Hi, we have a customer for a room-delivery robot. They rent service robots to hotel chains and maintain them themselves. Reception loads towels, snacks or a late dinner, the robot takes the lift, and the guest takes the order out at the room door. They want 2,000 a year. It's a mid-priced product: it has to look right in a good lobby, but the rent must pay for it.

It carries 10 kg in a locked compartment that opens and shuts by itself. There should be room for two separate orders, each 230 x 230 x 130 mm, or one item 280 mm tall, and nothing lower than 400 mm above the floor. It drives at 1 m/s, for 8 hours on a charge at 95 W average. Expect ramps of 1 in 12 and lift sills of 10 mm. It must turn on the spot within 600 mm, stay under 1.1 m tall, and weigh no more than 60 kg so two people can lift it. Their dock has two sprung contacts, 140 and 170 mm above the floor, and gives 29.2 V at 8 A; the battery side is nominally 25.6 V. Guests' and children's hands will be near the door, so keep finger gaps to ISO 13854 (25 mm), and never push a hand harder than 50 N. The emergency stop must work without software, and staff must be able to push a dead robot away. Half a litre spilt in the compartment must not reach the electronics. Their technician must be able to change the battery on site with hand tools, without taking the robot's upper half off.

We assemble machines and have our own sheet-metal and moulding shop. Our mould tools open straight, without sliding cores, and final assembly is by hand.

# The design

## What the corridor asks

The mass budget is 47 kg. A piece-by-piece estimate comes nearer 52 kg, so I size the loads on 52 + 10 kg, or 608 N.

- Ramp: 608 N x 0.083 = 50 N, or 2.1 N m at each of two 165 mm wheels.
- Speed: 1 m/s is 116 rpm.
- Energy: 95 W x 8 h = 760 Wh.
- Dock: 29.2 V suits eight lithium iron phosphate cells, which are nominally 25.6 V.

## Stacking it inside a turning circle

| Choice | Taken | Alternative, and why it loses |
|---|---|---|
| Plan | Round drum, 502 mm over its rubbing strip | A 500 x 400 mm box sweeps 640 mm as it turns |
| Cargo | Above the base | On the chassis, orders would stand about 110 mm up, not 400 |
| Drive wheels | Sprung | Fixed wheels hang about 5 mm clear when the front castor stands on a 10 mm sill |
| Door | One leaf on links | A plain hinge swings a 328 mm leaf straight at the guest; a curved slider needs a constant section, but the body narrows from 464 to 366 mm |

From the floor up come the chassis at 100 mm, battery, electronics shelf, deck at 267 mm, a 26 mm scanner slot, the cargo body from 350 mm, and the display head. The slim upper body keeps the shoulder scanners' pods to 480 mm, inside the drum's circle.

Four aluminium uprights between two 4 mm plates carry the body, so its shells bear only themselves and the pods. The liner holds a rimmed tray and an identically shaped lift-out shelf. They leave 150 mm below the shelf and about 160 mm above it, or 320 mm with the shelf out.

## Keeping the tyres down on a lift sill

Both hub motors ride on one welded trailing axle, pivoted 150 mm ahead of the wheels. It has two 8 mm steel arms and a 40 x 20 x 2 mm tube. One front and two rear castors steady the base.

Two springs press with 77 N each, 200 mm behind the pivot: 2 x 77 x 200/150 = 205 N on the tyres. The axle's own weight brings this to about 295 N. The wheels drop 20 mm and rise 12 mm before polyurethane buffers stop them.

| Axis | Needed | Available |
|---|---|---|
| Each wheel, on the ramp | 2.1 N m | 8 N m rated, 15 peak; brake 5 |
| Door, on its seal | 20 N x 0.188 m = 3.8 N m | 3.5 N m x 20/16, less belt loss = 4.2 |

The brakes give 2 x 5/0.0825 = 121 N. That stops 62 kg from 1 m/s in about 0.26 m on the level and 0.44 m down the ramp, before reaction time. With the pivot 70 mm up, braking takes 121 x 70/150 = 56 N off the tyres, so it needs a grip of 121/239 = 0.51.

## A door among fingers

The leaf hangs on a driven and an idle link above the bay, and another pair below. It moves out, sideways and round through 120 degrees of shaft turn. The driven links are goosenecks, because a straight one would cut through the side shell when open.

A worm gear motor turns the shaft through a toothed belt. Its current limit holds travel torque to 1.8 N m: 1.8/0.188 = 10 N at the leaf's pin, and about 40 N where a link passes the bay's rim, 45 mm from the shaft. Full torque is allowed only in the last 3 mm. A 6 N m clutch slips at 32 N if someone forces the leaf. A spring-shot bolt locks the upper driven link.

## Seeing first, touching second

A scanner looks out of the slot, and one in each pod sweeps an upright plane. Two depth cameras in front, two ultrasonic sensors behind and four drop sensors add to them. The front drop sensor looks 86 mm ahead of the castor's contact; from 0.4 m/s the brakes need 41 mm, but 70 mm down the ramp. That leaves 16 mm, or 0.04 s, to react, so the limit there must fall to 0.3 m/s: 39 mm, and 0.16 s. The controller allows 1 m/s only while a range sensor finds the floor 1.5 m ahead.

The whole front shell is the bumper, so it feels a foot at any height of the drum. It slides 10 mm and trips at 2 mm, with 2 x (9 + 2 x 1.1) = 22 N. Harder knocks end on the rims of the chassis and deck.

## Power, stops and leads

The bought pack holds 25.6 V x 42 Ah = 1,075 Wh. A 31 Ah pack would last only 7.9 h, because the cut-out keeps back about 5%. The 42 Ah take 56 round cells of 6 Ah, eight in series and seven abreast. Set 33 mm apart, they fill 264 x 231 mm of the pack's 275 x 280 mm; at 145 g each they weigh 8.1 of its 10 kg. The stop button has two opening contacts. One cuts the power relay's coil, the brakes and the door motor; the other cuts the wheel driver's enable input. A release button opens the brakes for pushing.

All leads between base and body pass through one 25-pole plug. Wheel leads are clipped under the chassis, and the door's lead follows the upper driven link.

## What each piece is made from

At 2,000 a year the visible shells earn moulds. Most flat metal stays laser-cut, without tools. Shells are drafted for a straight pull, and holes across the pull are drilled in jigs.

| Pieces | Material | Process |
|---|---|---|
| Chassis | S235, 6 mm | Laser, tapped, powder coated |
| Axle arms; tube | S355; S235 | Laser; sawn; welded together |
| Shelf, deck, body plates | 6061-T6, 4 to 5 mm | Laser, tapped in a jig |
| Uprights | 6063-T6 profile | Sawn |
| Battery tray, gate, door panel | 5052-H32 | Laser, bent |
| Panel brackets, 18 a robot | Galvanised steel, 2 mm | Progressive die: 36,000 a year pay for it |
| Other brackets | Steel | Laser, bent |
| Driven links; idle links | S355; S235 | Laser, reamed |
| Door shaft; bearing housings | S355; 6061-T6 | Turned |
| Shells, liner, trays, hem | ABS | Moulded |
| Head shell | PC-ABS | Moulded |
| Lit belts, camera window | Polycarbonate | Moulded |
| Fascia, buckle, pod lenses | Acrylic | Laser |

Motors, castors, battery, computer, wheel driver, display, sensors, clutch, lock and bearings are bought.

## Building and opening it again

1. Fit castors, battery tray and pillars to the chassis, then the finished axle from below.
2. Add switchgear and the electronics shelf; slide in the battery; close the gate, which carries the dock contacts.
3. Fit the deck, drum shells, hatch and cover.
4. Build the cargo body aside, with liner, door and hem. Bolt it on with four M6 screws and plug in its leads.
5. Add the door drive, side shells, cameras, rear panel and head.

For a battery change, four screws free the rear drum shell and four the gate. The battery's plugs, the fuses and the base scanner are reached through the front hatch.

## Check against the brief

| Target | Verdict |
|---|---|
| 10 kg | Designed for; liner ledges to be load-tested |
| Two orders, or one 280 mm tall | Met: at least 256 x 275 x 150 mm each; 320 mm tall |
| Orders above 400 mm | Met: tray floor at 455 mm |
| 1 m/s; ramp of 1 in 12 | Met by calculation: 116 of the motors' 200 rpm; 2.1 of 8 N m, with a grip of 50/295 = 0.17 |
| 8 h at 95 W | Met by calculation: the cut-out keeps back about 2 Ah, leaving (42 - 2) x 25.6/95 = 10.8 h. Once ageing has taken a fifth of the pack, (33.6 - 2) x 25.6/95 = 8.5 h remain |
| 10 mm sills | To be tested forwards; backwards I expect only about 5 mm, so the computer turns the robot in the lift and takes it over every sill forwards |
| 600 mm; 1.1 m; 60 kg | Met: 502 mm; 955 mm, or up to 1,031 mm with the wider finger gaps; 47 kg budget, 52 estimated, which leaves 8 for the feet and the taller body; to be weighed |
| Dock | Met: contact strips at 140 and 170 mm; the 8 A pass a 10 A fuse and fill the pack in 42/8 = 5.3 h |
| 25 mm finger gaps | Missed in places: links pass 6 to 15 mm from the sill, bay rim and shell edge. These must be set 25 mm apart. With two such gaps above the bay and two below, that takes up to 4 x (25 - 6) = 76 mm of height; the bay can spare only 320 - 280 = 40 mm, so the body must grow. The bumper's side seams also close, from 10.5 to 0.5 mm, and need a flexible cover |
| 50 N on a hand | About 40 N calculated at those gaps in travel. Full torque is on only in the last 3 mm, when the links have passed those gaps, and the clutch keeps it to 6/0.188 = 32 N at the leaf's pin; to be tested |
| Stop without software; pushing by hand | Stop: met. Pushing: met while the brake release can draw on the pack's reserve, 2 x 25.6/20 = 2.6 h; once that is gone, it draws on a charger's cable. A failed pack ties the robot to that cable, so the brakes also need a hand release |
| Half a litre spilt | Met on the level: the tray holds about 1 litre. On a ramp of 1 in 12 it holds only 14 x 168/2 x 267 mm = 0.31 litre, and the rest runs over towards the hem's dish; to be tested. The rim must rise from 14 to 18 mm, to hold 0.52 litre there |
| Battery change | Possible by layout; to be tested. The leads to the rear shell and gate get 600 mm of slack, coiled between the two, so that both can be set aside |
| Mid-priced | Not costed: parts, moulds and assembly hours must be added up before release, and the buyer asked what the rent allows |

Tipping stays open. I estimate that a push of 70 N at the head lifts a wheel from the side, and 78 N tips the robot forward; the axle's springs let the rear castors lift earlier, at about (510 - 295) x 140/915 = 33 N. There are no anti-tip feet. It won't carry a child hanging on the open door. Four feet must go under the chassis near its rim, high enough to clear sills and ramps. Their reach, and the strength of the door's links, have to be worked out for that child too, on the taller body. Changing a circuit board in the base means lifting the body off; the customer must be asked whether that suits their technicians.

The model that follows doesn't have these changes yet. Next:

1. Work out and draw the feet and links; release waits for them.
2. Redraw the finger gaps on a taller body and test the door's force on a hand; release waits for these too.
3. Add the bumper's seam covers, the brakes' hand release, the 18 mm tray rim and the 0.3 m/s limit, and cost the robot, all before release.

design.py (build123d, millimetres) builds the pieces and their assembly, and ends with product, the parts list, where each made piece names the folder of its shop programs. Its other words: bodies: what moves as one, the first standing still; joins: how the copies of a body hold; joints: a tree, each at 0 in the pose drawn; stops: copies that meet at the end of a range; loops: pins that close a linkage; couples: gears, screws, belts and cables; rolls: how it runs on the floor; springs: their two ends; cables: drawn only; order: each copy with the way it comes from, and how far; show: about six seconds of the product at work; along: threaded on before the wire is fixed; carries: the load of its use; yearly: how many are made in a year; spec: the ratings, loads, sizes and flows of such a product; drives: what moves each axis; tools: tool points with their payload. Part 1 of 5:

FILE: design.py
"""Hotel delivery robot: a round two-wheeled base, a waisted cargo body with one powered door, two scanner pods and a display head.
The robot faces -y; its own left is +x."""
import functools
import math

from build123d import *


SIDES = (1, -1)
SEAM = 0.5  # between neighbouring shells
CLEAR = {3: 3.4, 4: 4.5, 5: 5.5, 6: 6.6}  # clearance holes; tapped holes are drawn at the thread's diameter
PILOT = {2.9: 2.3, 3.5: 2.8, 4.2: 3.3}  # for thread-forming screws
CLINCH = {4: (7.9, 5.4), 5: (8.7, 6.4)}  # self-clinching nuts: body, and hole in the sheet
PIN_DRAFT = 0.6
ON_BASE = (Align.CENTER, Align.CENTER, Align.MIN)
HANGING = (Align.CENTER, Align.CENTER, Align.MAX)


def four(x, y):
    return [(i * x, j * y) for i in SIDES for j in SIDES]


def pair(x, y):
    return [(x, y), (-x, y)]


def about(centre, points, turn=0):
    """Points of a part that stands at centre, turned about z."""
    c, s = math.cos(math.radians(turn)), math.sin(math.radians(turn))
    return [(centre[0] + x * c - y * s, centre[1] + x * s + y * c) for x, y in points]


def ring(centre, radius, count, start=0):
    return [about(centre, [(radius, 0)], start + k * 360 / count)[0] for k in range(count)]


def heading(a, b):
    return math.degrees(math.atan2(b[1] - a[1], b[0] - a[0]))


# ---- Base drum
DRUM_R, DRUM_WALL, SKIRT_Z, CREASE_Z, DRUM_TOP, SHOULDER_R = 250, 3, 39.5, 252, 300.5, 242.5
SKIRT_R, BRIM_R = 240, 228  # the drum's inner edges, below and under the cover
STRIP_Z, STRIP_W, STRIP_DEEP, STRIP_PROUD = 59, 14, 2.5, 0.8
HATCH_W, HATCH_Z, HATCH_SCREW, HATCH_SEAT_Y, HATCH_FOOT_GAP = 175, (113, 295), (76.5, 287), -222, 1.5
CAP_D, CAP_L, CAP_DOME, CAP_SEAT = 8.8, 4, 2, 5.5  # white caps hide the hatch's screws
SKIRT_STUDS, SKIRT_STUD, SKIRT_LUG_Z = pair(221, -92), (10, 4, 4), SKIRT_Z + 0.15  # two rubber studs under the skirt: head, its height, stem
HATCH_TAB_X, HATCH_TAB_W, HATCH_TAB_Z = 45, 24, (108, 120)  # the hatch tips out on two tabs
COVER_R, NECK_R, NECK_TOP, NECK_DRAFT, NECK_BLEND = 232.5, 229.5, 329.5, 2, 2.5
COVER_TOP = DRUM_TOP + SEAM + DRUM_WALL
NECK_APEX_Y, NECK_END, NECK_SCREW = -138, (203, -35), (214, 320)
HEM_R, HEM_Z, HEM_STEP_Z = 235.5, 330, 339
SEAM_SCREW_Y, SEAM_SCREW_Z, SEAM_PAD_X = 14, (90, 200), 243.5
DRUM_LUG_X, DRUM_RIB = 125, 6

# ---- Bumper: the whole front shell slides back on four guide screws, against two springs
# Knocks end in chassis and deck: the shell lands on the whole of their front rims, and its side pads run on their flanks.
BUMP, GUIDES, GUIDE_D, GUIDE_L, GUIDE_Z = 10, pair(DRUM_LUG_X, -184), 5, 8, (107, 265.5)  # z: the faces of its four steel brackets
DRUM_END = (BUMP + SEAM) / 2  # where each half ends, from the centre
GUIDE_SPARE, GUIDE_BOSS_D, GUSSET_T, GUSSET_H = 2, 10, 2, 16  # spare length and width of the slots; a bracket stands on a gusseted boss, between two cheeks
CHASSIS_FLANK, DECK_FLANK, SIDE_PAD_PLAY, SIDE_PAD_T = (216, -92), (231, -40), 0.5, 3  # half width, and where the pad on it ends
INSERT_D, INSERT_L = 5, 8  # heat-set, M4
BUMP_AT, BUMP_SPRING_Z, BUMP_SWITCH_Z, BUMP_TRIP = (165, -150), 170, 184, 2
BUMP_SPRING_D, BUMP_SPRING_WIRE, BUMP_SPRING_COILS, BUMP_SPRING_L, BUMP_SPRING_FREE = 10, 0.9, 8, 26, 34  # 9 N each as fitted
BUMP_BRACKET_T, BUMP_BRACKET_W, BUMP_BRACKET_FOOT, BUMP_BRACKET_SCREWS = 3, 30, 28, [(-18, 8), (-18, -8)]
FORK_T, FORK_HOLES, FORK_BEAM = 7, pair(9.5, 0), 14  # slotted optical switch; its beam lies above its screws

# ---- Running gear
WHEEL_D, TYRE_W, TRACK = 165, 43, 387
AXLE_Z, AXLE_D = WHEEL_D / 2, 17
CHASSIS_R, CHASSIS_Z, CHASSIS_T = DRUM_R - DRUM_WALL - BUMP, 100, 6
CHASSIS_TOP = CHASSIS_Z + CHASSIS_T
# Both wheels ride on one welded trailing axle, which is stiff in roll. Driving presses them down, and braking keeps the rear castors down.
ARM_X, ARM_T, ARM_HUB_R, ARM_TOP, ARM_BELLY, ARM_RIM = 147, 8, 36, 90, 45, 7
HUB_FLANGE_D, HUB_SPIGOT, HUB_PCD, HUB_THREAD = 76, 20, 56, 10
AXLE_PIVOT, AXLE_PIVOT_D, AXLE_PLAY, BUSH_T = (-150, 70), 10, 0.3, 1  # y, z
AXLE_SWING = (-7.7, 4.6)  # the wheels drop 20 mm and rise 12
AXLE_STOP, BUFFER_D, BUFFER_L = (-65, 66), 14, 10
TUBE, TUBE_L, TUBE_WALL, TUBE_R, TUBE_AT = (40, 20), 2 * (ARM_X + ARM_T - 1), 2, 3, (50, 52)
BLOCK, BLOCK_Y, BLOCK_SCREW_Y = (20, 40), (-163, -53), (-130, -85)
BLOCK_FACE = ARM_X - BUSH_T - AXLE_PLAY
BLOCK_SCREWS = [p for y in BLOCK_SCREW_Y for p in pair(BLOCK_FACE - BLOCK[0] / 2, y)]
SPRING_D, SPRING_WIRE, SPRING_COILS, SPRING_FREE = 29, 2.2, 10, 118  # 77 N each as fitted: the tyres carry 295 N, and 205 N at full droop
SPRINGS, SPRING_Z, SPRING_POCKET, SPRING_PILOT = pair(110, TUBE_AT[0]), TUBE_AT[1] - TUBE[1] / 2 + TUBE_WALL, 32, (22, 11)
CASTORS = {"front": (0, -165), "left": (95, 140), "right": (-95, 140)}
CASTOR_D, CASTOR_W, CASTOR_TRAIL, CASTOR_PLATE_T, CASTOR_HOLES = 75, 28, 25, 4, four(26, 31)
CASTOR_WASHER = (10, 6.4, 0.7)
LEAD_HOLES, LEAD_HOLE_D = pair(100, -192), 24
CLIP_AT, CLIP_POST = (111.5, -125), 30  # a clip holds each wheel's lead

# ---- Inside the base. With the rear shell and the gate off, the battery slides out backward.
BATTERY = (275, 280, 100)
TRAY_T, TRAY_L, TRAY_LIP, TRAY_PLAY, TRAY_STUDS = 1.5, 276, 18, 0.8, four(85, 85)
BATTERY_STOP_X, PAD, PAD_T, PAD_X = 100, (40, 60), 4, 102
GATE_T, GATE_CROWN, GATE_Z, GATE_SCREW_X, GATE_WINDOW = 2, 130, (118, 206), 152, (72, 68)
GATE_Y = BATTERY[1] / 2 + 0.75 * PAD_T
SHELF_Z, SHELF_T, SHELF_W, SHELF_Y = 212, 4, 336, (-150, 142)
SHELF_TOP = SHELF_Z + SHELF_T
PILLARS, SHELF_STUD, SHELF_SLIDE = four(154, 95), (8, 13, 5), 12  # shoulder, head, shoulder's length
DECK_R, DECK_Z, DECK_T = 233, 267, 5
DECK_TOP = DECK_Z + DECK_T
DECK_STOP_R = 243.5  # the bumper's inside, at the deck
DECK_WINDOW_AT, DECK_WINDOW, DECK_WINDOW_R, LID_T, LID_LAP = (18, 0), (250, 260), 13, 1.5, 12  # boards and plugs are reached through it
LID_SCREWS = about(DECK_WINDOW_AT, four((DECK_WINDOW[0] + LID_LAP) / 2, 70))
HATCH_LEDGE_Z = DECK_Z - 4
STANDOFFS, STANDOFF_D = four(178, 112), 14
POSTS, POST_D = [*pair(185, -12), *pair(160, 137)], 16
SIDE_BRACKET_T, SIDE_BRACKET_W, SIDE_BRACKET_X, SIDE_BRACKET_Z, SIDE_BRACKET_SCREWS = 4, 36, 204, 78, [(216, 10), (216, -10)]
BRACKET_T, BRACKET_W, BRACKET_H, BRACKET_FOOT, BRACKET_EYE, BRACKET_SCREW = 2, 20, 22, 24, 15, 16
COLLAR_H, NECK_BRACKET_T, NECK_BRACKET_W = 1.7, 4, 14
DRIVER_AT, DRIVER, DRIVER_HOLES = (-70, -85), (150, 97, 31), four(71, 35)
COMPUTER_AT, COMPUTER, COMPUTER_HOLES = (-64, 85), (150, 110, 36), four(71, 40)
FUSE_AT, CONTACTOR_AT, TAP_FUSES_AT, SWITCHGEAR_HOLES = (-42, -200), (42, -200), (42, -165), pair(26, 0)
TAP_STUDS, TAP_HOLES = {"logic in": -18, "logic out": -6, "bus in": 6, "bus out": 18}, pair(30, 0)
SWITCHGEAR_SCREWS = about(FUSE_AT, SWITCHGEAR_HOLES) + about(CONTACTOR_AT, SWITCHGEAR_HOLES) + about(TAP_FUSES_AT, TAP_HOLES)
DROP_SENSORS, DROP_HOLES = [((0, -226), 0), ((188, -120), 57), ((-188, -120), -57), ((0, 226), 180)], pair(18.5, 0)
GLOW_AT, GLOW_L = (60, -35), 120
CONTACT, CONTACT_Z, CONTACT_SCREW_X, CONTACT_THREAD = (70, 10, 10), (140, 170), 27, 6.5  # two level strips for the dock, sunk in the shell
LUG_T, LUG_REACH, LOCK_WASHER = 0.8, 8, (7.6, 4.1, 0.9)  # each lead's ring terminal is clamped straight on its strip
HOLDER_W, HOLDER_T, HOLDER_Y, HOLDER_SCREWS = 116, 5, 232, [p for z in (132, 192) for p in pair(50, z)]
DOCK_EYE_Z, DOCK_EYE_D = 189, 10
INLET_AT, INLET_D, INLET_DEEP, INLET_PORT = (-24, 190), 12, 14, 17  # x, z; GX12 socket for a charger's cable, and the shell's hole for its plug
SONAR_X, SONAR_Z, SONAR_D, SONAR_Y = 105, 235, 19, (202, 220)
SONAR_SEATS = [(x * SONAR_X, SONAR_Y[0] + 6, SONAR_Z) for x in SIDES]
SCANNER_Y, SCANNER_D, SCANNER_TOP, TURRET_D, TURRET_TOP, SCANNER_HOLES = -175, 56, 306, 38, 327.5, four(26, 26)
SCANNER_Z = DECK_Z - 3  # it hangs under the deck, and is changed through the hatch
# The base's harness ends in one D-sub 25 socket, which stands up through the hem and the floor plate
TRUNK_AT, TRUNK, TRUNK_WINDOW, UPSTAND_T = (-158, 30), (24, 42), (34, 66), 2
STAND_T, STAND_W, STAND_TOP, STAND_LEG, STAND_FOOT, STAND_SCREWS = 2, 58, 352, 14, 22, [(27, 20), (27, -20)]  # about the socket's centre
DSUB_NOSE, DSUB_REAR, DSUB_FLANGE, DSUB_CUTOUT = (8, 39), (10.7, 41.3), (12.5, 53), (11.4, 42.5)  # shell size B of IEC 60807-3, mounted from the front
DSUB_HOLES, JACK_POST = [(0, 23.5), (0, -23.5)], 6
BOARD_T, BOARD_R, BOARD_LIFT, BOARD_EDGE = 1.6, 3, 8, 5
POWER_AT, POWER_BOARD = (80, -85), (120, 90)
CONTROL_AT, CONTROL_BOARD = (80, 80), (120, 90)
HEAD_AT, HEAD_BOARD = (-45, 2), (140, 90)
# Keyed sockets on the boards: x, y, ways (JST XH; JST VH on the supply lines, JST PH on buses and serial lines). Neighbours with unlike supplies take unlike plugs
POWER_SOCKETS = {"battery": (-43, -36, 2), "charge": (42, -36, 2), "cable": (44, -20, 4), "computer": (-44, 36, 2), "head": (-30, 36, 3), "buttons": (-7, 36, 6),
                 "control": (19, 36, 9), "enable": (38, 36, 2), "contactor": (50, 18, 3), "brake 1": (50, 6, 2), "brake 2": (50, -6, 2)}
CONTROL_SOCKETS = {"driver": (-43, -37, 3), "head": (-31, -37, 3), "supply": (-12, -37, 9), "drop 3": (7, -37, 3), "drop 1": (19, -37, 3), "drop 2": (31, -37, 3),
                   "drop 4": (-46, -20, 3), "bumper 1": (43, -37, 3), "bumper 2": (50, -20, 3), "gauge": (50, -8, 3), "computer": (-42, 37, 3), "sonar 2": (-23, 37, 4), "dock": (-8, 37, 3),
                   "glow 2": (6, 37, 2), "glow 1": (19, 37, 2), "sonar 1": (38, 37, 4)}
HEAD_SOCKETS = {"supply": (-50, 37, 3), "router": (-34, 37, 2), "display": (-21, 37, 2), "hub": (-8, 37, 5), "left belt": (6, 37, 2), "left lamp": (17, 37, 2),
                "motor": (50, 37, 6), "base": (-52, -37, 3), "range": (-36, -37, 4), "right lamp": (-22, -37, 2),
                "right belt": (-10, -37, 2), "bolt": (5, -37, 4), "open": (20, -37, 3), "shut": (35, -37, 3), "door belt": (50, -37, 2)}
SOCKET_H = 6

# ---- Cargo body. Rows: height, half width, half depth, squareness (0 a circle, 1 a rounded square)
TORSO = [(292, 243, 246, -0.08), (350, 232, 232, 0), (408, 222, 217, 0.13), (466, 211, 201, 0.32), (524, 201, 189, 0.52),
         (582, 189, 181, 0.68), (640, 183, 178, 0.76), (698, 186, 178, 0.78), (756, 191, 178, 0.8), (814, 195, 179, 0.83),
         (872, 198, 180, 0.86), (930, 201, 181, 0.88), (988, 204, 182, 0.88)]
WAIST = TORSO[6]
WALL, BODY_Z, BELT_Z, BELT_W, BELT_DEEP, BELT_PROUD = 3.5, 350, WAIST[0], 26, 4, 0.8
NECKLINE = Plane((0, -180, 876), x_dir=(1, 0, 0), z_dir=(0, -0.125, 1))  # the body's top edge
# Outlines seen from the front, from the centre line outward: x, z, corner radius
DOOR_W, DOOR_GAP, DOOR_CHAMFER, SILL_X, PANEL_X = 328, 2, 1.4, 148, 69
DOOR_EDGE_Y, DOOR_BEVEL = -145, 22  # behind this the door's sides fall away, to clear the jamb
DOOR = [(0, 363, 0), (86, 363, 40), (DOOR_W / 2, 373.5, 8), (DOOR_W / 2, 847.5, 6), (67, 862.5, 4), (55, 846.5, 8), (0, 855, 90)]
JAMB_X = DOOR_W / 2 + DOOR_GAP
JAMB = [(0, 300, 0), (SILL_X, 300, 0), (SILL_X, 369.3, 0), (JAMB_X, 371.7, 10), (JAMB_X, 853.7, 3), (71, 868.2, 0), (PANEL_X, 880, 0), (PANEL_X, 980, 0), (0, 980, 0)]
SILL_Z = BODY_Z - 0.15
SILL = [(0, SILL_Z, 0), (SILL_X - SEAM, SILL_Z, 0), (SILL_X - SEAM, 369.3, 0), (86, 361, 40), (0, 361, 0)]
TRIM_FOOT = [(0, 856.6, 90), (54.3, 848.2, 6), (66.3, 864.2, 5), (163, 849.3, 0)]
WINDOW = [(0, 862.5, 90), (52.5, 854.5, 3), (63.9, 876, 0), (0, 876, 0)]
TRIM = [*TRIM_FOOT, (163, 854, 0), (70.9, 868.1, 0), (69, 879, 0), (65.7, 879, 0), (52.6, 854.4, 3), (0, 862.4, 90)]
TRIM_FLANGE = [*TRIM_FOOT, (163, 861, 0), (78, 874, 0), (58, 874, 0), (50, 858, 0), (0, 865, 90)]
BUCKLE_RIM = [(0, -26.5, 0), (11, -26.5, 25), (47, -13, 4), (47, 13, 4), (11, 26.5, 25), (0, 26.5, 0)]
BUCKLE = [(0, -18, 0), (9, -18, 20), (41, -8.5, 3), (41, 8.5, 3), (9, 18, 20), (0, 18, 0)]
BUCKLE_Y, BUCKLE_DEEP = -180, 4.3
LED_W, LED_T, LEAD_D = 10, 1.5, 6
SIDE_SCREW, SIDE_LUG_X, SIDE_LUG_Y = (216, 55), 179, (-55, 105)
LAP, SIDE_RIB_Z, SIDE_RIB = 3, (500, 740), 6  # the rear panel's edges lie on a tongue of each side shell
REAR_RIB_X, REAR_RIB_Z, REAR_RIB = (20, 58), (400, 840), 19  # at the waist they stand on the liner's back
REAR_SCREW_X, REAR_SEAT_Y = 45, (216, 168)
SILL_SCREWS, TRIM_SCREWS, TRIM_POST = pair(80, -204), pair(105, -127), 10

# ---- Body frame and bay
PLATE_T, FLOOR_R, TOP_Z, TOP_PLATE = 4, 226, 847, (372, -136, 166)
FLOOR_Z, TOP = BODY_Z - PLATE_T, TOP_Z + PLATE_T
HEM_BOSSES = four(195, 90)
BAY_W, BAY_H, BAY_Y, BAY_WALL, BAY_DRAFT, BAY_R, BAY_FLANGE = 290, 350, (-139, 155), 3, 1, 16, 9
MID_Z = 608.5  # bay and door linkage are symmetric about this height
LEDGE_Z, LEDGE_W, LEDGE_H = (MID_Z - BAY_H / 2 + 13, MID_Z), 12, 16  # a tray stands on each pair of ledges, so the liner's floor carries nothing
UPRIGHT, UPRIGHT_BORE, UPRIGHT_Y, LINER_SCREW_Z, LINER_THREAD = 20, 4.2, (-20, 85), (*[z + 10 for z in LEDGE_Z], 760), 8
DISH_Y, DISH_T, DISH_RIM, DISH_SIDE, DISH_RIB, DISH_RIBS, DISH_DRAFT = (-130, 150), 3, 14, 6.5, (1.8, 9), 8, 2
SEAL_T, SEAL_W = 5, 5  # soft open-cell foam, squeezed by 30%: about 20 N in all

# ---- Door linkage
SHAFT_AT, KNEE_AT, ELBOW_AT, DRIVEN_PIN, IDLE_AT, IDLE_PIN, DOOR_SWING = (163, -95), (135, -41), (88, -18), (-25, -108), (70, -60), (-125, -68), 120
DRIVEN_T, LINK_T, LINK_W, SHAFT_D, JOURNAL_D = 6, 4, 18, 12, 10
PIVOT_D, PIVOT_PLAY, PIVOT_HEAD, BUSH_PROUD, SPACER_T = 8, 0.5, 2.5, 0.5, 27  # each bush stands proud of its link, and is shorter than its screw's shoulder
PIN_THREAD = 5  # ends flush with its clinch nut
PANEL_W, PANEL_T, PANEL_Y, PANEL_H, PANEL_TAB, TAB_RIM = 304, 3, -145.5, BAY_H + 28, (-130, 0), 12
IDLE_SEAT, DRIVEN_SEAT = [t + BUSH_PROUD + PIVOT_PLAY for t in (LINK_T, DRIVEN_T)]
IDLE_Z = 375  # the lower level; the upper one mirrors it
TAB_Z = IDLE_Z + LINK_T + BUSH_T
DRIVEN_Z = TAB_Z + PANEL_T + SPACER_T + BUSH_T
DOOR_BOSSES = [(x, z) for z in (455, 590, 760) for x in (140, -140)]
HOUSING_D, HOUSING_HUB, HOUSING_BORE, HOUSING_H, HOUSING_T, HOUSING_PCD, BEARING = 46, 28, 18, 13, 4, 37, (10, 22, 6)  # for a 6900 bearing
BEARING_SEAT = BEARING[1] - 0.01
HOUSING_SCREWS = ring(SHAFT_AT, HOUSING_PCD / 2, 3, 180)
BEARING_Z, BEARING_FLOAT = (FLOOR_Z + HOUSING_H, TOP - HOUSING_H), 0.6  # the shaft stands in the lower bearing and floats in the upper
PULLEY_TOP, PULLEY_L, PULLEY_HUB_L, PULLEY_FLANGE, MOTOR_HUB, SHAFT_FLAT = 886, 28, 8, 1.5, 17, 1
CLUTCH_D, CLUTCH_SLEEVE, CLUTCH_HUB, CLUTCH_PLATE, CLUTCH_HEX = 30, 16, 23, 2, (13, 6)  # a spanner on its hexagon opens the door without power
BELT_PITCH, BELT_WIDE, BELT_TEETH, DOOR_TEETH, MOTOR_TEETH, BELT_C, BELT_WAY = 5, 15, 70, 20, 16, 129.96, 105  # HTD 5M
BELT_PLANE_Z = PULLEY_TOP - (PULLEY_L + PULLEY_HUB_L) / 2
MOTOR_AT, MOTOR_Z, MOTOR_HOLES, MOTOR_THREAD = about(SHAFT_AT, [(BELT_C, 0)], BELT_WAY)[0], 889, [(x, y) for x in (15, -15) for y in (-13, 35)], 6
BRIDGE_T, BRIDGE_W, BRIDGE_FOOT, BRIDGE_Y, BRIDGE_SCREWS = 2, 52, 15, (-21, 43), [(x, y) for x in (35, -35) for y in (-8, 30)]
SLIDE_T, SLIDE_W, SLIDE_SCREWS = 5, 110, [(x, y) for x in (47, -47) for y in (-10, 32)]
PULLEY_PIN, PULLEY_BUSH_L = (6, 22), 15  # they take the belt's pull off the gear motor's shaft
PULLEY_PIN_SEAT = PULLEY_PIN[0] - 0.03
BOLT_D, BOLT_EYE, BOLT_STROKE, BOLT_BODY, BOLT_CAP, BOLT_HOLES = 8, 9.5, 8, (25, 43), 16, pair(19, 0)  # drops through the upper link's elbow
BOLT_TURN = heading(SHAFT_AT, ELBOW_AT) - 90  # its screws stand in line with the door's pull
# Shut and open, the upper idle link meets a buffer, and its edge has just passed the middle of a proximity switch: how far from its pivot
DOOR_ENDS, DOOR_STOP_R, DOOR_SWITCH_R, SWITCH_LAP, SWITCH_GAP, SWITCH_TOP = (0, DOOR_SWING), (140, 70), (170, 32), 1.5, 1.2, 10
DOOR_LEAD_AT, DOOR_LEAD_D, POD_LEAD_AT = (160, -58), 12, (181, -8)
END_FLOAT = 1  # the door hangs on its upper link, and is free of the lower

# ---- Head: each facet is a point on it and its outward normal
HEAD_ROWS = [(860, 199.8, 180.7, 0.87), (970, 197.8, 178.7, 0.87)]
HEAD_WALL, HEAD_GAP, HEAD_BLEND, GASKET_T, GASKET_W, GLASS_T = 3, 3, 3, 4.5, 6, 2
FASCIA_PLANE = Plane((0, -60, 918), x_dir=(1, 0, 0), z_dir=(0, -0.308, 1))
SCREEN_PLANE = Plane(FASCIA_PLANE.origin, x_dir=(1, 0, 0), z_dir=(0, -0.236, 1))
CHEEK_PLANES = [Plane((side * 116, -60, 918), x_dir=(1, 0, -side * 0.17), z_dir=(side * 0.17, -0.236, 1)) for side in SIDES]
NAPE_PLANE = Plane((0, 85, 952.2), x_dir=(1, 0, 0), z_dir=(0, 0.25, 1))
SCREEN, SCREEN_LIT, SCREEN_BACK = (231, 148), (199, 125), (212, 132, 8)
READER_AT, READER = (45, 68), (46, 52, 1)  # on the left cheek
SERVICE_Y, SERVICE, SERVICE_Z, DRAIN_X, DRAIN_W = 130, (166, 44), 927, 50, 14  # the sunk button panel drains backward
STOP_X, POWER_X, RELEASE_X, DEBUG_X = 0, -32, 32, -55
HEAD_POSTS = [(x, y, 35) for x, y in pair(88, -112)] + [(x, y, 70) for x, y in pair(74, SERVICE_Y)]
KEYHOLE, STUD = 8, (5, 9, 2.5)  # the head slides forward off two shoulder screws: shoulder, head, head's height
CAMERA, CAMERA_Y, CAMERA_DIP, CAMERA_TILT, CAMERA_SCREW_X, CAMERA_EAR = (60, 12, 8), -154, 30, 45, 26, 5  # one looks down at the floor ahead, one up
CAMERA_T, CAMERA_FOOT, CAMERA_FEET, CAMERA_ARM, CAMERA_UP, CAMERA_OUT = 3, 32, pair(20, -139), 32, 24, 27
RANGER, RANGER_X, RANGER_HOLES = (24, 10, 5), 44, pair(8.5, 0)  # beside the lower camera; its beam meets the floor 1.5 m ahead
PANE_T, PANE_W, PANE_Z = 2, 72, 865.5  # the window is thinner before the camera
SPEAKER_AT, SPEAKER_HOLES, ROUTER_AT, ROUTER_TURN, ROUTER_HOLES = (0, 148), pair(28, -14), (-117, 98), 90, pair(46, 0)
USB_AT, USB_HOLES, COUPLER_AT, COUPLER_HOLES = (18, 70), pair(50, 0), (0, 108), pair(19, 0)

# ---- Shoulder pods, drawn on the robot's left
POD_X, POD_WALL, POD_CAP_X, POD_SLOT_X, POD_SLOT_Z, GUIDE_T = 240, 2.5, 231, 210, 835, 3
POD_FACETS = [((POD_X, 0, 766), (1, 0, 0.035)), ((200.5, 0, 902), (1.08, 0, 1)), ((POD_X, 0, 765.5), (0.06, 0, -1)),
              *[((POD_X, side * 34, 800), (0.55, side, 0)) for side in SIDES],
              *[((214.5, side * 41, 877.5), (0.74, side * 0.53, 0.41)) for side in SIDES]]
POD_STRUT = (766.5, 14, 2.4)  # bridges the slot's foot, where the scanner would see only the base: height, width, thickness
POD_LENS, POD_SCANNER_Z, POD_TURRET_D, POD_EAR_X, POD_EAR_Y = (40, 18, 1.5), 810, 33, 199.5, 25
POD_BOSSES = [(193, 36, 777), (193, -36, 777), (199.6, 0, 884)]
POD_PEGS = [(15, 848), (-15, 848)]


def upper(z):
    return 2 * MID_Z - z


def bay_side(y):
    """How far the liner's outer wall stands from the centre line."""
    return BAY_W / 2 + BAY_WALL - (y - BAY_Y[0]) * math.tan(math.radians(BAY_DRAFT))


def from_pivot(point, pivot):
    return (point[0] - pivot[0], point[1] - pivot[1])


def idle_heading(door):
    """The way that the idle links point when the door shaft has turned so far."""
    pin = about(SHAFT_AT, [from_pivot(DRIVEN_PIN, SHAFT_AT)], door)[0]
    link, reach, tab = math.dist(IDLE_AT, IDLE_PIN), math.dist(IDLE_AT, pin), math.dist(DRIVEN_PIN, IDLE_PIN)
    return heading(IDLE_AT, pin) - math.degrees(math.acos((link ** 2 + reach ** 2 - tab ** 2) / (2 * link * reach)))


def board_holes(size):
    return four(size[0] / 2 - BOARD_EDGE, size[1] / 2 - BOARD_EDGE)


# The uprights lie flat on the liner's drafted walls: origin on the wall, x outward
UPRIGHT_WALLS = [Pos(side * bay_side(y), y) * Rot(0, 0, 90 - side * (90 - BAY_DRAFT)) for side in SIDES for y in UPRIGHT_Y]
UPRIGHTS = [tuple((wall * Pos(UPRIGHT / 2, 0)).position)[:2] for wall in UPRIGHT_WALLS]
# Panel brackets: the foot of the outer face, and the way that it looks (0 is +x)
GATE_BRACKETS = [(p, 90) for p in pair(GATE_SCREW_X, GATE_Y)]  # on the chassis, and again on the shelf
CHASSIS_BRACKETS = GATE_BRACKETS + [(p, 90) for p in pair(BATTERY_STOP_X, -BATTERY[1] / 2)]
BUMP_BRACKETS = [(p, -90) for p in pair(*BUMP_AT)]
FLOOR_BRACKETS = [(p, 0 if p[0] > 0 else 180) for p in four(*SIDE_SCREW)] + [(p, 90) for p in pair(REAR_SCREW_X, REAR_SEAT_Y[0])]
TOP_BRACKETS = [(p, 90) for p in pair(REAR_SCREW_X, REAR_SEAT_Y[1])]
NECK_WALL_Y = NECK_END[1] + DRUM_WALL - (COVER_TOP - DECK_TOP) * math.tan(math.radians(NECK_DRAFT))  # its inner face, at the deck
NECK_BRACKETS = [(p, -90) for p in pair(NECK_SCREW[0], NECK_WALL_Y)]
SIDE_BRACKETS = [((0, SEAM_SCREW_Y), turn) for turn in (0, 180)]
DOOR_STOPS, DOOR_SWITCHES = [[about(IDLE_AT, [(r, -side * aside)], idle_heading(door))[0] for door, side, r in zip(DOOR_ENDS, SIDES, radii)]
                             for radii, aside in ((DOOR_STOP_R, (LINK_W + BUFFER_D) / 2), (DOOR_SWITCH_R, LINK_W / 2 - SWITCH_LAP))]
LOCK_SCREWS = about(ELBOW_AT, BOLT_HOLES, BOLT_TURN)


def feet(brackets, screws=((-BRACKET_SCREW, 0),)):
    return [screw for p, turn in brackets for screw in about(p, screws, turn)]


# ======== The skin: bodies that the shells are cut from

def rounded(corners):
    """A face in the XY plane through (x, y, corner radius)."""
    face = Face(Wire.make_polygon([c[:2] for c in corners]))
    for x, y, radius in corners:
        if radius:
            face = face.fillet_2d(radius, [face.vertices().sort_by_distance((x, y, 0))[0]])
    return face if face.normal_at().Z > 0 else -face


def both_sides(half, grow=0):
    """The whole outline from its half, which starts and ends on the centre line."""
    corners = [*half, *[(-x, z, r) for x, z, r in half[-2:0:-1]]]
    face = rounded([c for c in corners if c[0] or c[2]])
    return Face(face.outer_wire().offset_2d(grow)) if grow else face


def through_front(face, z=0, near=-60, far=-300, draft=0):
    """An outline seen from the front, drawn through the body along y; it narrows from near to far by draft."""
    face, way = Plane((0, near, z), x_dir=(1, 0, 0), z_dir=(0, -1, 0)) * face, (0, far - near, 0)
    return Solid.extrude_taper(face if far < near else -face, way, draft) if draft else Solid.extrude(face, way)


def lug(x, z, root, tip, wide, thick=3.35):
    """A tab along y, drafted from its root to its tip."""
    return through_front(rounded([(x + u, v, 0) for u, v in ((-wide / 2, -thick / 2), (wide / 2, -thick / 2), (wide / 2, thick / 2), (-wide / 2, thick / 2))]), z, root, tip, PIN_DRAFT)


def block(x0, x1, y0, y1, z0, z1):
    return Solid.make_box(x1 - x0, y1 - y0, z1 - z0, Plane((x0, y0, z0)))


def stub(at, way, d, length, draft=0):
    """A boss or hole from at along way, which widens by draft."""
    plane, far = Plane(at, z_dir=way), d / 2 + length * math.tan(math.radians(draft))
    return Solid.make_cone(d / 2, far, length, plane) if draft else Solid.make_cylinder(d / 2, length, plane)


def holes(points, d, mode=Mode.SUBTRACT):
    """Circles in the sketch that is being drawn."""
    with Locations(*points):
        Circle(d / 2, mode=mode)


def turned(corners, angle=360, start=0):
    """An outline of (radius, z, corner radius) turned about z."""
    return Solid.revolve(Rot(0, 0, start) * (Plane.XZ * rounded(corners)), angle, Axis.Z)


def faceted(solid, planes, inset=0):
    for plane in planes:
        solid = solid.split(plane.offset(-inset), Keep.BOTTOM)
    return solid


def body_point(row, angle, inset=0):
    z, half_w, half_d, square = row

    def at(t):
        c, s = math.cos(t), math.sin(t)
        full = 1 - square + square / (c ** 8 + s ** 8) ** (1 / 8)
        return Vector(half_w * full * c, half_d * full * s, z)

    t = math.radians(angle)
    return at(t) + Vector(0, 0, 1).cross(at(t + 0.001) - at(t - 0.001)).normalized() * inset


def section(row, inset=0, start=90):
    points = [body_point(row, start + k * 360 / 32, inset) for k in range(32)]
    return Wire([Edge.make_spline(points, periodic=True, parameters=list(range(33)))])


@functools.cache
def torso(inset=0, start=90):
    return Solid.make_loft([section(row, inset, start) for row in TORSO])


def waist(steps, z=0):
    """A body with the waist's section, through (height, inset)."""
    return Solid.make_loft([section((z + h, *WAIST[1:]), inset) for h, inset in steps], ruled=True)


@functools.cache
def belt_groove(deep, wide, z=BELT_Z):
    """A ring that cuts a groove with sloping flanks round the waist; wide is its width at the skin."""
    flare = 0.25
    floor, mouth = wide / 2 - flare * deep, wide / 2 + flare * 6
    core = waist([(-mouth, -6), (-floor, deep), (floor, deep), (mouth, -6)], z)
    return block(-260, 260, -260, 260, z - mouth + 0.2, z + mouth - 0.2).cut(core)


@functools.cache
def belted(depth):
    """The torso with its belt groove, at depth into the wall: 0 the outside, 1 the inside."""
    return torso(depth * WALL).cut(belt_groove(BELT_DEEP + 3 * depth, BELT_W + 8 * depth))


def buckle_pocket(depth):
    floor = waist([(-45, BUCKLE_DEEP + 3.1 * depth), (45, BUCKLE_DEEP + 3.1 * depth)], BELT_Z)
    return through_front(both_sides(BUCKLE_RIM, 0.2 + 3 * depth), BELT_Z).cut(floor)


def side_openings():
    """What the door, sill and rear panel take out of the side shells."""
    return [through_front(both_sides(JAMB), near=0), block(-PANEL_X, PANEL_X, -70, 300, 280, 1000)]


def screw_well(seat, way, reach=16):
    """A boss whose end lies on a bracket, and the well and hole for its M4 screw."""
    floor = Vector(seat) + Vector(way) * 3
    return stub(seat, way, 14, reach, 2), [stub(floor, way, 8.6, 30, 2), stub(seat, way, CLEAR[4], 4)]


def drum(inset=0):
    """The plain drum, without groove or lips."""
    return turned([(0, 30, 0), (DRUM_R - inset, 30, 0), (DRUM_R - inset, CREASE_Z, 0), (SHOULDER_R - inset - 1, DRUM_TOP + 4, 0), (0, DRUM_TOP + 4, 0)], start=90)


def drum_profile():
    """Outer and inner line of the base shells' wall, from the skirt up: radius, z, corner radius."""
    low, high, floor, inner = STRIP_Z - STRIP_W / 2, STRIP_Z + STRIP_W / 2, DRUM_R - STRIP_DEEP, DRUM_R - DRUM_WALL
    outside = [(SKIRT_R, SKIRT_Z, 0), (SKIRT_R + 2.6, SKIRT_Z, 0), (DRUM_R, SKIRT_Z + 1.5, 8), (DRUM_R, low - 0.2, 0), (floor, low + 0.4, 0), (floor, high - 0.4, 0), (DRUM_R, high + 0.2, 0),
               (DRUM_R, CREASE_Z, 0), (SHOULDER_R, DRUM_TOP - 0.6, 4), (BRIM_R, DRUM_TOP, 0)]
    inside = [(SKIRT_R, SKIRT_Z + 3, 0), (floor - DRUM_WALL + 1, SKIRT_Z + 4.8, 0), (floor - DRUM_WALL, high + 1, 0), (inner, high + 6, 0), (inner, CREASE_Z, 0),
              (SHOULDER_R - 2.5, DRUM_TOP - 3.8, 0), (BRIM_R, DRUM_TOP - 3, 0)]
    return outside, inside


def hatch_outline(grow=0, lower=0):
    foot, top = HATCH_Z[0] - lower, HATCH_Z[1]
    face = rounded([(-HATCH_W / 2, foot, 8), (HATCH_W / 2, foot, 8), (HATCH_W / 2, top, 2), (-HATCH_W / 2, top, 2)])
    return through_front(Face(face.outer_wire().offset_2d(grow)) if grow else face)


def hatch_tabs(grow=0):
    """Where the hatch's two tabs lie, seen from the front."""
    half, (low, high) = HATCH_TAB_W / 2 + grow, HATCH_TAB_Z
    return [block(x - half, x + half, -260, -200, low - grow, high + grow) for x, _ in pair(HATCH_TAB_X, 0)]


def neck(inset=0):
    """The column behind the scanner: round at the back, a shallow V in front."""
    low, high = COVER_TOP - 8, NECK_TOP + 4
    lean, (x, y) = math.tan(math.radians(NECK_DRAFT)), NECK_END
    column = Solid.make_cone(*[NECK_R - inset - (z - COVER_TOP) * lean for z in (low, high)], high - low, Plane((0, 0, low), x_dir=(0, -1, 0), z_dir=(0, 0, 1)))
    line = [(-260, y, 0), (-x, y, 4 + inset), (0, NECK_APEX_Y, 60 - inset), (x, y, 4 + inset), (260, y, 0), (260, 300, 0), (-260, 300, 0)]
    slant = inset / math.cos(math.atan2(y - NECK_APEX_Y, x))
    knee = (slant - inset) * x / (y - NECK_APEX_Y)
    line = [(u - math.copysign(knee, u) * (abs(u) == x), v + (slant if u == 0 else inset) - 8 * lean, r) for u, v, r in line]
    return column & Solid.extrude(Pos(0, 0, low) * rounded(line), (0, (high - low) * lean, high - low))


@functools.cache
def head_body(inset=0):
    roof = faceted(block(-210, 210, -190, 190, 865 - inset, 965), [FASCIA_PLANE, SCREEN_PLANE, *CHEEK_PLANES, NAPE_PLANE], inset)
    return roof & Solid.make_loft([section(row, inset) for row in HEAD_ROWS], ruled=True)


def service_recess(grow=0):
    """The button panel's well, and the two gutters that lead out of it."""
    with BuildPart() as recess:
        for at, size, corner in [((0, SERVICE_Y), SERVICE, 8), *[(p, (DRAIN_W, 70), 2) for p in pair(DRAIN_X, SERVICE_Y + 35)]]:
            for z, flare in ((SERVICE_Z - grow, 0), (SERVICE_Z + 40, 6)):
                with BuildSketch(Plane.XY.offset(z)):
                    with Locations(at):
                        RectangleRounded(*[side + 2 * (grow + flare) for side in size], corner + grow + flare)
            loft()
    return recess.part


@functools.cache
def pod_body(inset=0):
    """The whole pod as one faceted body, before the slot is cut."""
    body = faceted(block(180 - inset, 250, -90, 90, 750, 940), [Plane(p, z_dir=n) for p, n in POD_FACETS], inset)
    corners = [e for e in body.edges() if e.bounding_box().min.X < 181 and e.bounding_box().max.X > 230 and e.center().Z < 770]
    return body.fillet(7 - inset, corners)


def pod_slot(grow=0):
    """The slot in which the pod's scanner looks forward, down and back."""
    x, z = POD_SLOT_X - grow, POD_SLOT_Z + grow
    return through_front(rounded([(x, 740, 0), (260, 740, 0), (260, z + 1, 0), (x, z, 0)]), near=100, far=-100)


def lens_planes():
    return [Plane(p, x_dir=Vector(POD_FACETS[1][1]).cross(Vector(n)), z_dir=n) for p, n in POD_FACETS[-2:]]


def bay(grow=0):
    """The room inside the liner."""
    front, back = BAY_Y[0] - 4, BAY_Y[1] - BAY_WALL + grow
    with BuildPart() as room:
        with BuildSketch(Plane.XZ.offset(-front)):
            with Locations((0, MID_Z)):
                lean = bay_side(front) - bay_side(BAY_Y[0]) + grow
                RectangleRounded(BAY_W + 2 * lean, BAY_H + 2 * lean, BAY_R + grow)
        extrude(amount=front - back, taper=BAY_DRAFT)
        fillet(room.faces().sort_by(Axis.Y)[-1].edges(), 6 + grow)
    return room.part


# ======== Base shells

def drum_half(side):
    """Half of the drum on the front (-1) or the back (1), with its two ribs."""
    outside, inside = drum_profile()
    low, high = GUIDE_Z[0] + 2, CREASE_Z - 2
    with BuildPart() as shell:
        add(turned(outside + inside[::-1], 180, 90 - 90 * side))
        for x in SIDES:
            add((lug(x * DRUM_LUG_X, (low + high) / 2, side * 218, side * 196, 2, high - low) & drum(1)).cut(drum(DRUM_WALL + DRUM_RIB)))
        split(bisect_by=Plane((0, side * DRUM_END, 0), z_dir=(0, side, 0)))
    return shell.part


def guide_seats():
    """The faces of the bumper's four brackets, and the way that their guide screws come from."""
    return [((x, y, z), (0, 0, way)) for z, way in zip(GUIDE_Z, (-1, 1)) for x, y in GUIDES]


def guide_bosses():
    """Where those brackets' feet are screwed to the shell."""
    return [((x, y - BRACKET_EYE, z - way[2] * BRACKET_SCREW), (0, 1, 0)) for (x, y, z), way in guide_seats()]


def hatch_seats():
    return [((x, HATCH_SEAT_Y, z), (0, -1, 0)) for x, z in pair(*HATCH_SCREW)]


@functools.cache
def front_shell_moulding():
    spring_y, flag_y = BUMP_AT[1] - BUMP_SPRING_L, BUMP_AT[1] - FORK_T / 2 - BUMP_TRIP
    with BuildPart() as shell:
        add(drum_half(-1))
        add((drum(1).cut(drum(2 * DRUM_WALL + 0.2)) & hatch_outline(4)).split(Plane.XY.offset(HATCH_LEDGE_Z), Keep.BOTTOM))  # the hatch's ledge
        add([room & drum(DRUM_WALL) for room in hatch_tabs(3)], mode=Mode.SUBTRACT)
        for (x, y, z), _ in hatch_seats():
            add(block(x - 3, x + 3, -235, y, HATCH_Z[1], DRUM_TOP - 2) & drum(1))
        add(hatch_outline(SEAM, HATCH_FOOT_GAP - SEAM).cut(drum(DRUM_WALL + 0.2)), mode=Mode.SUBTRACT)
        add(hatch_outline(-9), mode=Mode.SUBTRACT)
        for (x, y, z), way in hatch_seats():  # ears for the hatch's screws hang from the brim
            add(block(x - 3, x + 3, -235, y, HATCH_Z[1], DRUM_TOP - 2) & hatch_outline(SEAM), mode=Mode.SUBTRACT)
            add([lug(x, (z + DRUM_TOP - 2) / 2, y, y + INSERT_L + 1, 4, DRUM_TOP - 2 - z), stub((x, y, z), (0, 1, 0), 10.5, INSERT_L + 1, -1)])
            add(stub((x, y, z), (0, 1, 0), INSERT_D, INSERT_L + 1), mode=Mode.SUBTRACT)
        for (x, y, z), _ in guide_bosses():
            cheek, root = (BRACKET_W + GUSSET_T) / 2 + 0.1, y - 22
            add([stub((x, y, z), (0, -1, 0), GUIDE_BOSS_D, y - root, PIN_DRAFT) & drum(1), lug(x, z, root, y, 2 * cheek, GUSSET_T) & drum(1)])
            add([lug(x + u, z, root, y + 2 * BRACKET_T, GUSSET_T, GUSSET_H) & drum(1) for u, _ in pair(cheek, 0)])
            add([stub((x, y, z), (0, -1, 0), INSERT_D, INSERT_L), stub((x, y, z), (0, -1, 0), CLEAR[4], y - root, -PIN_DRAFT) & drum(DRUM_WALL - 0.5)], mode=Mode.SUBTRACT)
        for (flank, end), z in ((CHASSIS_FLANK, CHASSIS_Z + CHASSIS_T / 2), (DECK_FLANK, DECK_Z + DECK_T / 2)):  # side pads
            root, wide = -math.sqrt(DRUM_R ** 2 - flank ** 2), DRUM_R - flank
            add([lug(x * (flank + SIDE_PAD_PLAY + wide / 2), z, root, end, wide, SIDE_PAD_T) & drum(1) for x in SIDES])
        for x, y in SKIRT_STUDS:
            add(lug(x, SKIRT_LUG_Z + 1.5, y - 18, y + 7, 11) & drum(DRUM_R - SKIRT_R - 0.8))
        for x, _ in pair(*BUMP_AT):  # the springs' seats, and the flags that trip the switches
            add([stub((x, spring_y, BUMP_SPRING_Z), (0, -1, 0), BUMP_SPRING_D + 1, 20, 1) & drum(1), stub((x, spring_y, BUMP_SPRING_Z), (0, 1, 0), 7.8, 5, -3)])
            add(stub((x, spring_y + 5, BUMP_SPRING_Z), (0, -1, 0), 4.5, 12, -1), mode=Mode.SUBTRACT)
            add(lug(x, BUMP_SWITCH_Z + FORK_BEAM + 3, flag_y - 34, flag_y, 2.4, 14) & drum(1))
    return shell.part


def make_front_shell():
    with BuildPart() as shell:
        add(front_shell_moulding())
        add([stub((x, y, SKIRT_LUG_Z - 1), (0, 0, 1), SKIRT_STUD[2], 6) for x, y in SKIRT_STUDS], mode=Mode.SUBTRACT)
    return shell.part


def seam_screws():
    """The countersunk screws that hold the rear shell: place and outward direction."""
    return [((x * (math.sqrt(DRUM_R ** 2 - SEAM_SCREW_Y ** 2) - 0.3), SEAM_SCREW_Y, z), (x, 0, 0)) for x in SIDES for z in SEAM_SCREW_Z]

@functools.cache
def rear_shell_moulding():
    with BuildPart() as shell:
        add(drum_half(1))
        for x in SIDES:  # pads for the side brackets, and lugs that lie on the chassis
            add([lug(x * (SEAM_PAD_X + 4.8), z, 45, DRUM_END, 9.95, 16) & drum(1) for z in SEAM_SCREW_Z])
            add(lug(x * DRUM_LUG_X, CHASSIS_TOP + 1.5, 222, 190, 14) & drum(1))
        for seat in SONAR_SEATS:
            add(stub(seat, (0, 1, 0), SONAR_D + 5, 30, 1) & drum(1))
            add(stub(seat, (0, 1, 0), SONAR_D + 0.1, 40, 1), mode=Mode.SUBTRACT)
        with BuildSketch(Plane.XZ.offset(-230)):
            with Locations(*[(0, z) for z in CONTACT_Z]):
                RectangleRounded(CONTACT[0] + 3, CONTACT[2] + 3, 2)
            with Locations((0, 228)), GridLocations(12, 0, 9, 1):
                SlotOverall(36, 4, rotation=90)  # vents
            holes([(0, DOCK_EYE_Z)], DOCK_EYE_D + 3, Mode.ADD)
            holes([INLET_AT], INLET_PORT, Mode.ADD)
        extrude(amount=-30, mode=Mode.SUBTRACT)
    return shell.part


def make_rear_shell():
    with BuildPart() as shell:
        add(rear_shell_moulding())
        for at, way in seam_screws():
            add(stub(at, -Vector(way), CLEAR[4], 8), mode=Mode.SUBTRACT)
            add(stub(Vector(at) - Vector(way) * 2.4, way, 4.2, 3.4, 45), mode=Mode.SUBTRACT)
    return shell.part


def make_hatch():
    with BuildPart() as hatch:
        add(drum().cut(drum(DRUM_WALL)) & hatch_outline())
        for seat, way in hatch_seats():
            boss, wells = screw_well(seat, way)
            add(boss & drum(1))
            add(wells, mode=Mode.SUBTRACT)
        for tab in hatch_tabs():  # they hook behind the shell's wall
            add((tab & drum(DRUM_WALL + 0.3)).cut(drum(2 * DRUM_WALL - 0.2)))
            add((tab & drum(1) & hatch_outline()).cut(drum(DRUM_WALL + 1)))
    return hatch.part


def make_bumper_strip():
    """Half of the blue rubbing strip."""
    floor, face, half = DRUM_R - STRIP_DEEP, DRUM_R + STRIP_PROUD, STRIP_W / 2
    with BuildPart() as strip:
        top = [(floor, half - 0.5), (face - 1.9, half - 0.15), (face - 0.6, half - 0.15), (face, half - 0.75)]
        add(turned([(r, z, 0) for r, z in top] + [(r, -z, 0) for r, z in top[::-1]], 180))
        split(bisect_by=Plane((0, DRUM_END, 0), z_dir=(0, 1, 0)))
    return strip.part


def neck_screws():
    lean = math.radians(NECK_DRAFT)
    y = NECK_END[1] + (NECK_SCREW[1] - COVER_TOP) * math.tan(lean)
    return [((x * NECK_SCREW[0], y, NECK_SCREW[1]), (0, -math.cos(lean), math.sin(lean))) for x in SIDES]


@functools.cache
def base_cover_moulding():
    with BuildPart() as cover:
        with Locations((0, 0, COVER_TOP)):
            Cylinder(COVER_R, DRUM_WALL, align=HANGING)
            with Locations((0, SCANNER_Y)):
                Hole(SCANNER_D / 2 + 0.5)
        add(neck() & block(-260, 260, -260, 260, COVER_TOP - 1, NECK_TOP))
        fillet(cover.faces().filter_by(Plane.XY).sort_by(Axis.Z)[1].inner_wires().sort_by(SortBy.LENGTH)[-1].edges(), NECK_BLEND)
        add(turned([(r, z, 0) for r, z in ((BRIM_R - 1, DRUM_TOP), (BRIM_R + 2, DRUM_TOP), (BRIM_R + 2, DRUM_TOP + 1), (BRIM_R - 1, DRUM_TOP + 1))], 170, 5))  # lies on the rear shell, and leaves the bumper free
        add(neck(DRUM_WALL), mode=Mode.SUBTRACT)
    return cover.part


def make_base_cover():
    with BuildPart() as cover:
        add(base_cover_moulding())
        add([stub(Vector(at) + Vector(way), -Vector(way), CLEAR[4], 5) for at, way in neck_screws()], mode=Mode.SUBTRACT)
    return cover.part


def trunk_window(grow, mode):
    with Locations(TRUNK_AT):
        RectangleRounded(*[size + 2 * grow for size in TRUNK_WINDOW], 5 + grow, mode=mode)


def make_hem_ring():
    top, floor = BODY_Z - 0.3, HEM_Z + 3
    with BuildPart() as hem:
        add(turned([(0, HEM_Z, 0), (HEM_R - 2, HEM_Z, 3), (HEM_R - 1.6, HEM_STEP_Z - 0.6, 0), (HEM_R - 0.3, HEM_STEP_Z + 0.6, 0), (HEM_R, top, 1.5),
                    (HEM_R - 4, top, 0), (HEM_R - 5, floor, 1.5), (0, floor, 0)]))
        add([stub((x, y, FLOOR_Z), (0, 0, -1), 8, FLOOR_Z - floor, 1) for x, y in HEM_BOSSES])
        add([stub((x, y, FLOOR_Z), (0, 0, -1), PILOT[4.2], FLOOR_Z - floor, -PIN_DRAFT) for x, y in HEM_BOSSES], mode=Mode.SUBTRACT)
        for grow, mode, taper in ((UPSTAND_T + 0.3, Mode.ADD, PIN_DRAFT), (0, Mode.SUBTRACT, -PIN_DRAFT)):  # upstands keep a spill in the dish
            with BuildSketch(Plane.XY.offset(HEM_Z)):
                holes(POSTS, POST_D + 1 + 2 * grow, Mode.ADD)
            extrude(amount=FLOOR_Z - 1 - HEM_Z, taper=taper, mode=mode)
            with BuildSketch(Plane.XY.offset(HEM_Z)):
                trunk_window(grow, Mode.ADD)
            extrude(amount=STAND_TOP - HEM_Z, taper=taper, mode=mode)
    return hem.part


# ======== Body shells

@functools.cache
def side_shell_moulding():
    half = block(PANEL_X - 9, 300, -300, 300, BODY_Z, 960)
    with BuildPart() as shell:
        add(belted(0) & half)
        add(belted(1), mode=Mode.SUBTRACT)
        add(side_openings(), mode=Mode.SUBTRACT)
        edge = (belted(0.5) & block(PANEL_X, PANEL_X + 9, 100, 300, BODY_Z, 960)).cut(belted(1))
        extrude(edge.faces().filter_by(Plane.YZ).sort_by(Axis.X)[0], amount=LAP, dir=(-1, 0, 0))  # the tongue behind the rear panel
        split(bisect_by=NECKLINE, keep=Keep.BOTTOM)
        for z in SIDE_RIB_Z:
            add((Rot(0, 0, -90) * lug(-60, z, 206, 135, 280, 2.7) & torso(1)).cut(torso(WALL + SIDE_RIB)))
        for y in SIDE_LUG_Y:  # lugs on the top plate
            add(Rot(0, 0, -90) * lug(-y, TOP + 1.5, 200, SIDE_LUG_X - 7, 20) & torso(1))
        for y in SIDES:  # screws above the hem
            boss, wells = screw_well((SIDE_SCREW[0], y * SIDE_SCREW[1], BODY_Z + BRACKET_EYE), (1, 0, 0))
            add(boss & torso(1))
            add(wells, mode=Mode.SUBTRACT)
        for seat in POD_BOSSES:  # flat seats for the pod
            add(stub(seat, (-1, 0, 0), 11, 5))
            add(stub(seat, (-1, 0, 0), 4, 5), mode=Mode.SUBTRACT)
        with BuildSketch(Plane.YZ.offset(165)):  # for the pod's scanner and lamp, and the belt's lead
            with Locations((0, POD_SCANNER_Z + 10)):
                RectangleRounded(66, 64, 6)
            with Locations((0, BELT_Z)):
                Circle(LEAD_D / 2)
        extrude(amount=40, mode=Mode.SUBTRACT)
    return shell.part


@functools.cache
def make_left_shell():
    with BuildPart() as shell:
        add(side_shell_moulding())
        add([stub((SIDE_LUG_X, y, TOP - 1), (0, 0, 1), CLEAR[4], 5) for y in SIDE_LUG_Y], mode=Mode.SUBTRACT)
    return shell.part


def make_right_shell():
    with BuildPart() as shell:
        add(make_left_shell())
        mirror(about=Plane.YZ, mode=Mode.REPLACE)
    return shell.part


def rear_seats():
    return [(x * REAR_SCREW_X, y, z + BRACKET_EYE) for y, z in zip(REAR_SEAT_Y, (BODY_Z, TOP)) for x in SIDES]


def make_rear_panel():
    with BuildPart() as panel:
        add(torso(0, -90) & block(SEAM - PANEL_X, PANEL_X - SEAM, 100, 300, BODY_Z, 960))
        add(torso(WALL, -90), mode=Mode.SUBTRACT)
        add([torso(WALL / 2 - 0.15, -90) & Pos(side * PANEL_X, 0) * block(-LAP - SEAM, LAP + SEAM, 100, 300, BODY_Z - 1, 961) for side in SIDES], mode=Mode.SUBTRACT)  # rebates
        split(bisect_by=NECKLINE, keep=Keep.BOTTOM)
        low, high = REAR_RIB_Z
        for x in [side * x for x in REAR_RIB_X for side in SIDES]:
            add((lug(x, (low + high) / 2, 220, BAY_Y[1] + SEAM, 3, high - low) & torso(1, -90)).cut(Pos(0, -REAR_RIB) * torso(WALL, -90)))
        for seat in rear_seats():
            boss, wells = screw_well(seat, (0, 1, 0))
            add(boss & torso(1, -90))
            add(wells, mode=Mode.SUBTRACT)
        with BuildSketch(Plane.XZ.offset(-170)):
            with Locations((0, TOP + 18)), GridLocations(8, 0, 7, 1):
                SlotOverall(26, 3, rotation=90)  # lets out the speaker's sound and the head's heat
        extrude(amount=-20, mode=Mode.SUBTRACT)
    return panel.part


@functools.cache
def sill_moulding():
    with BuildPart() as sill:
        add(torso() & through_front(both_sides(SILL)))
        add(torso(WALL), mode=Mode.SUBTRACT)
        for x, y in SILL_SCREWS:
            add(lug(x, BODY_Z + 1.5, y - 20, y + 6, 14) & torso(1))
    return sill.part


def make_sill():
    with BuildPart() as sill:
        add(sill_moulding())
        add([stub((x, y, BODY_Z - 1), (0, 0, 1), CLEAR[4], 5) for x, y in SILL_SCREWS], mode=Mode.SUBTRACT)
    return sill.part


def door_bevel(side):
    lean = math.radians(DOOR_BEVEL)
    return Plane((side * DOOR_W / 2, DOOR_EDGE_Y, 0), z_dir=(side * math.cos(lean), math.sin(lean), 0))
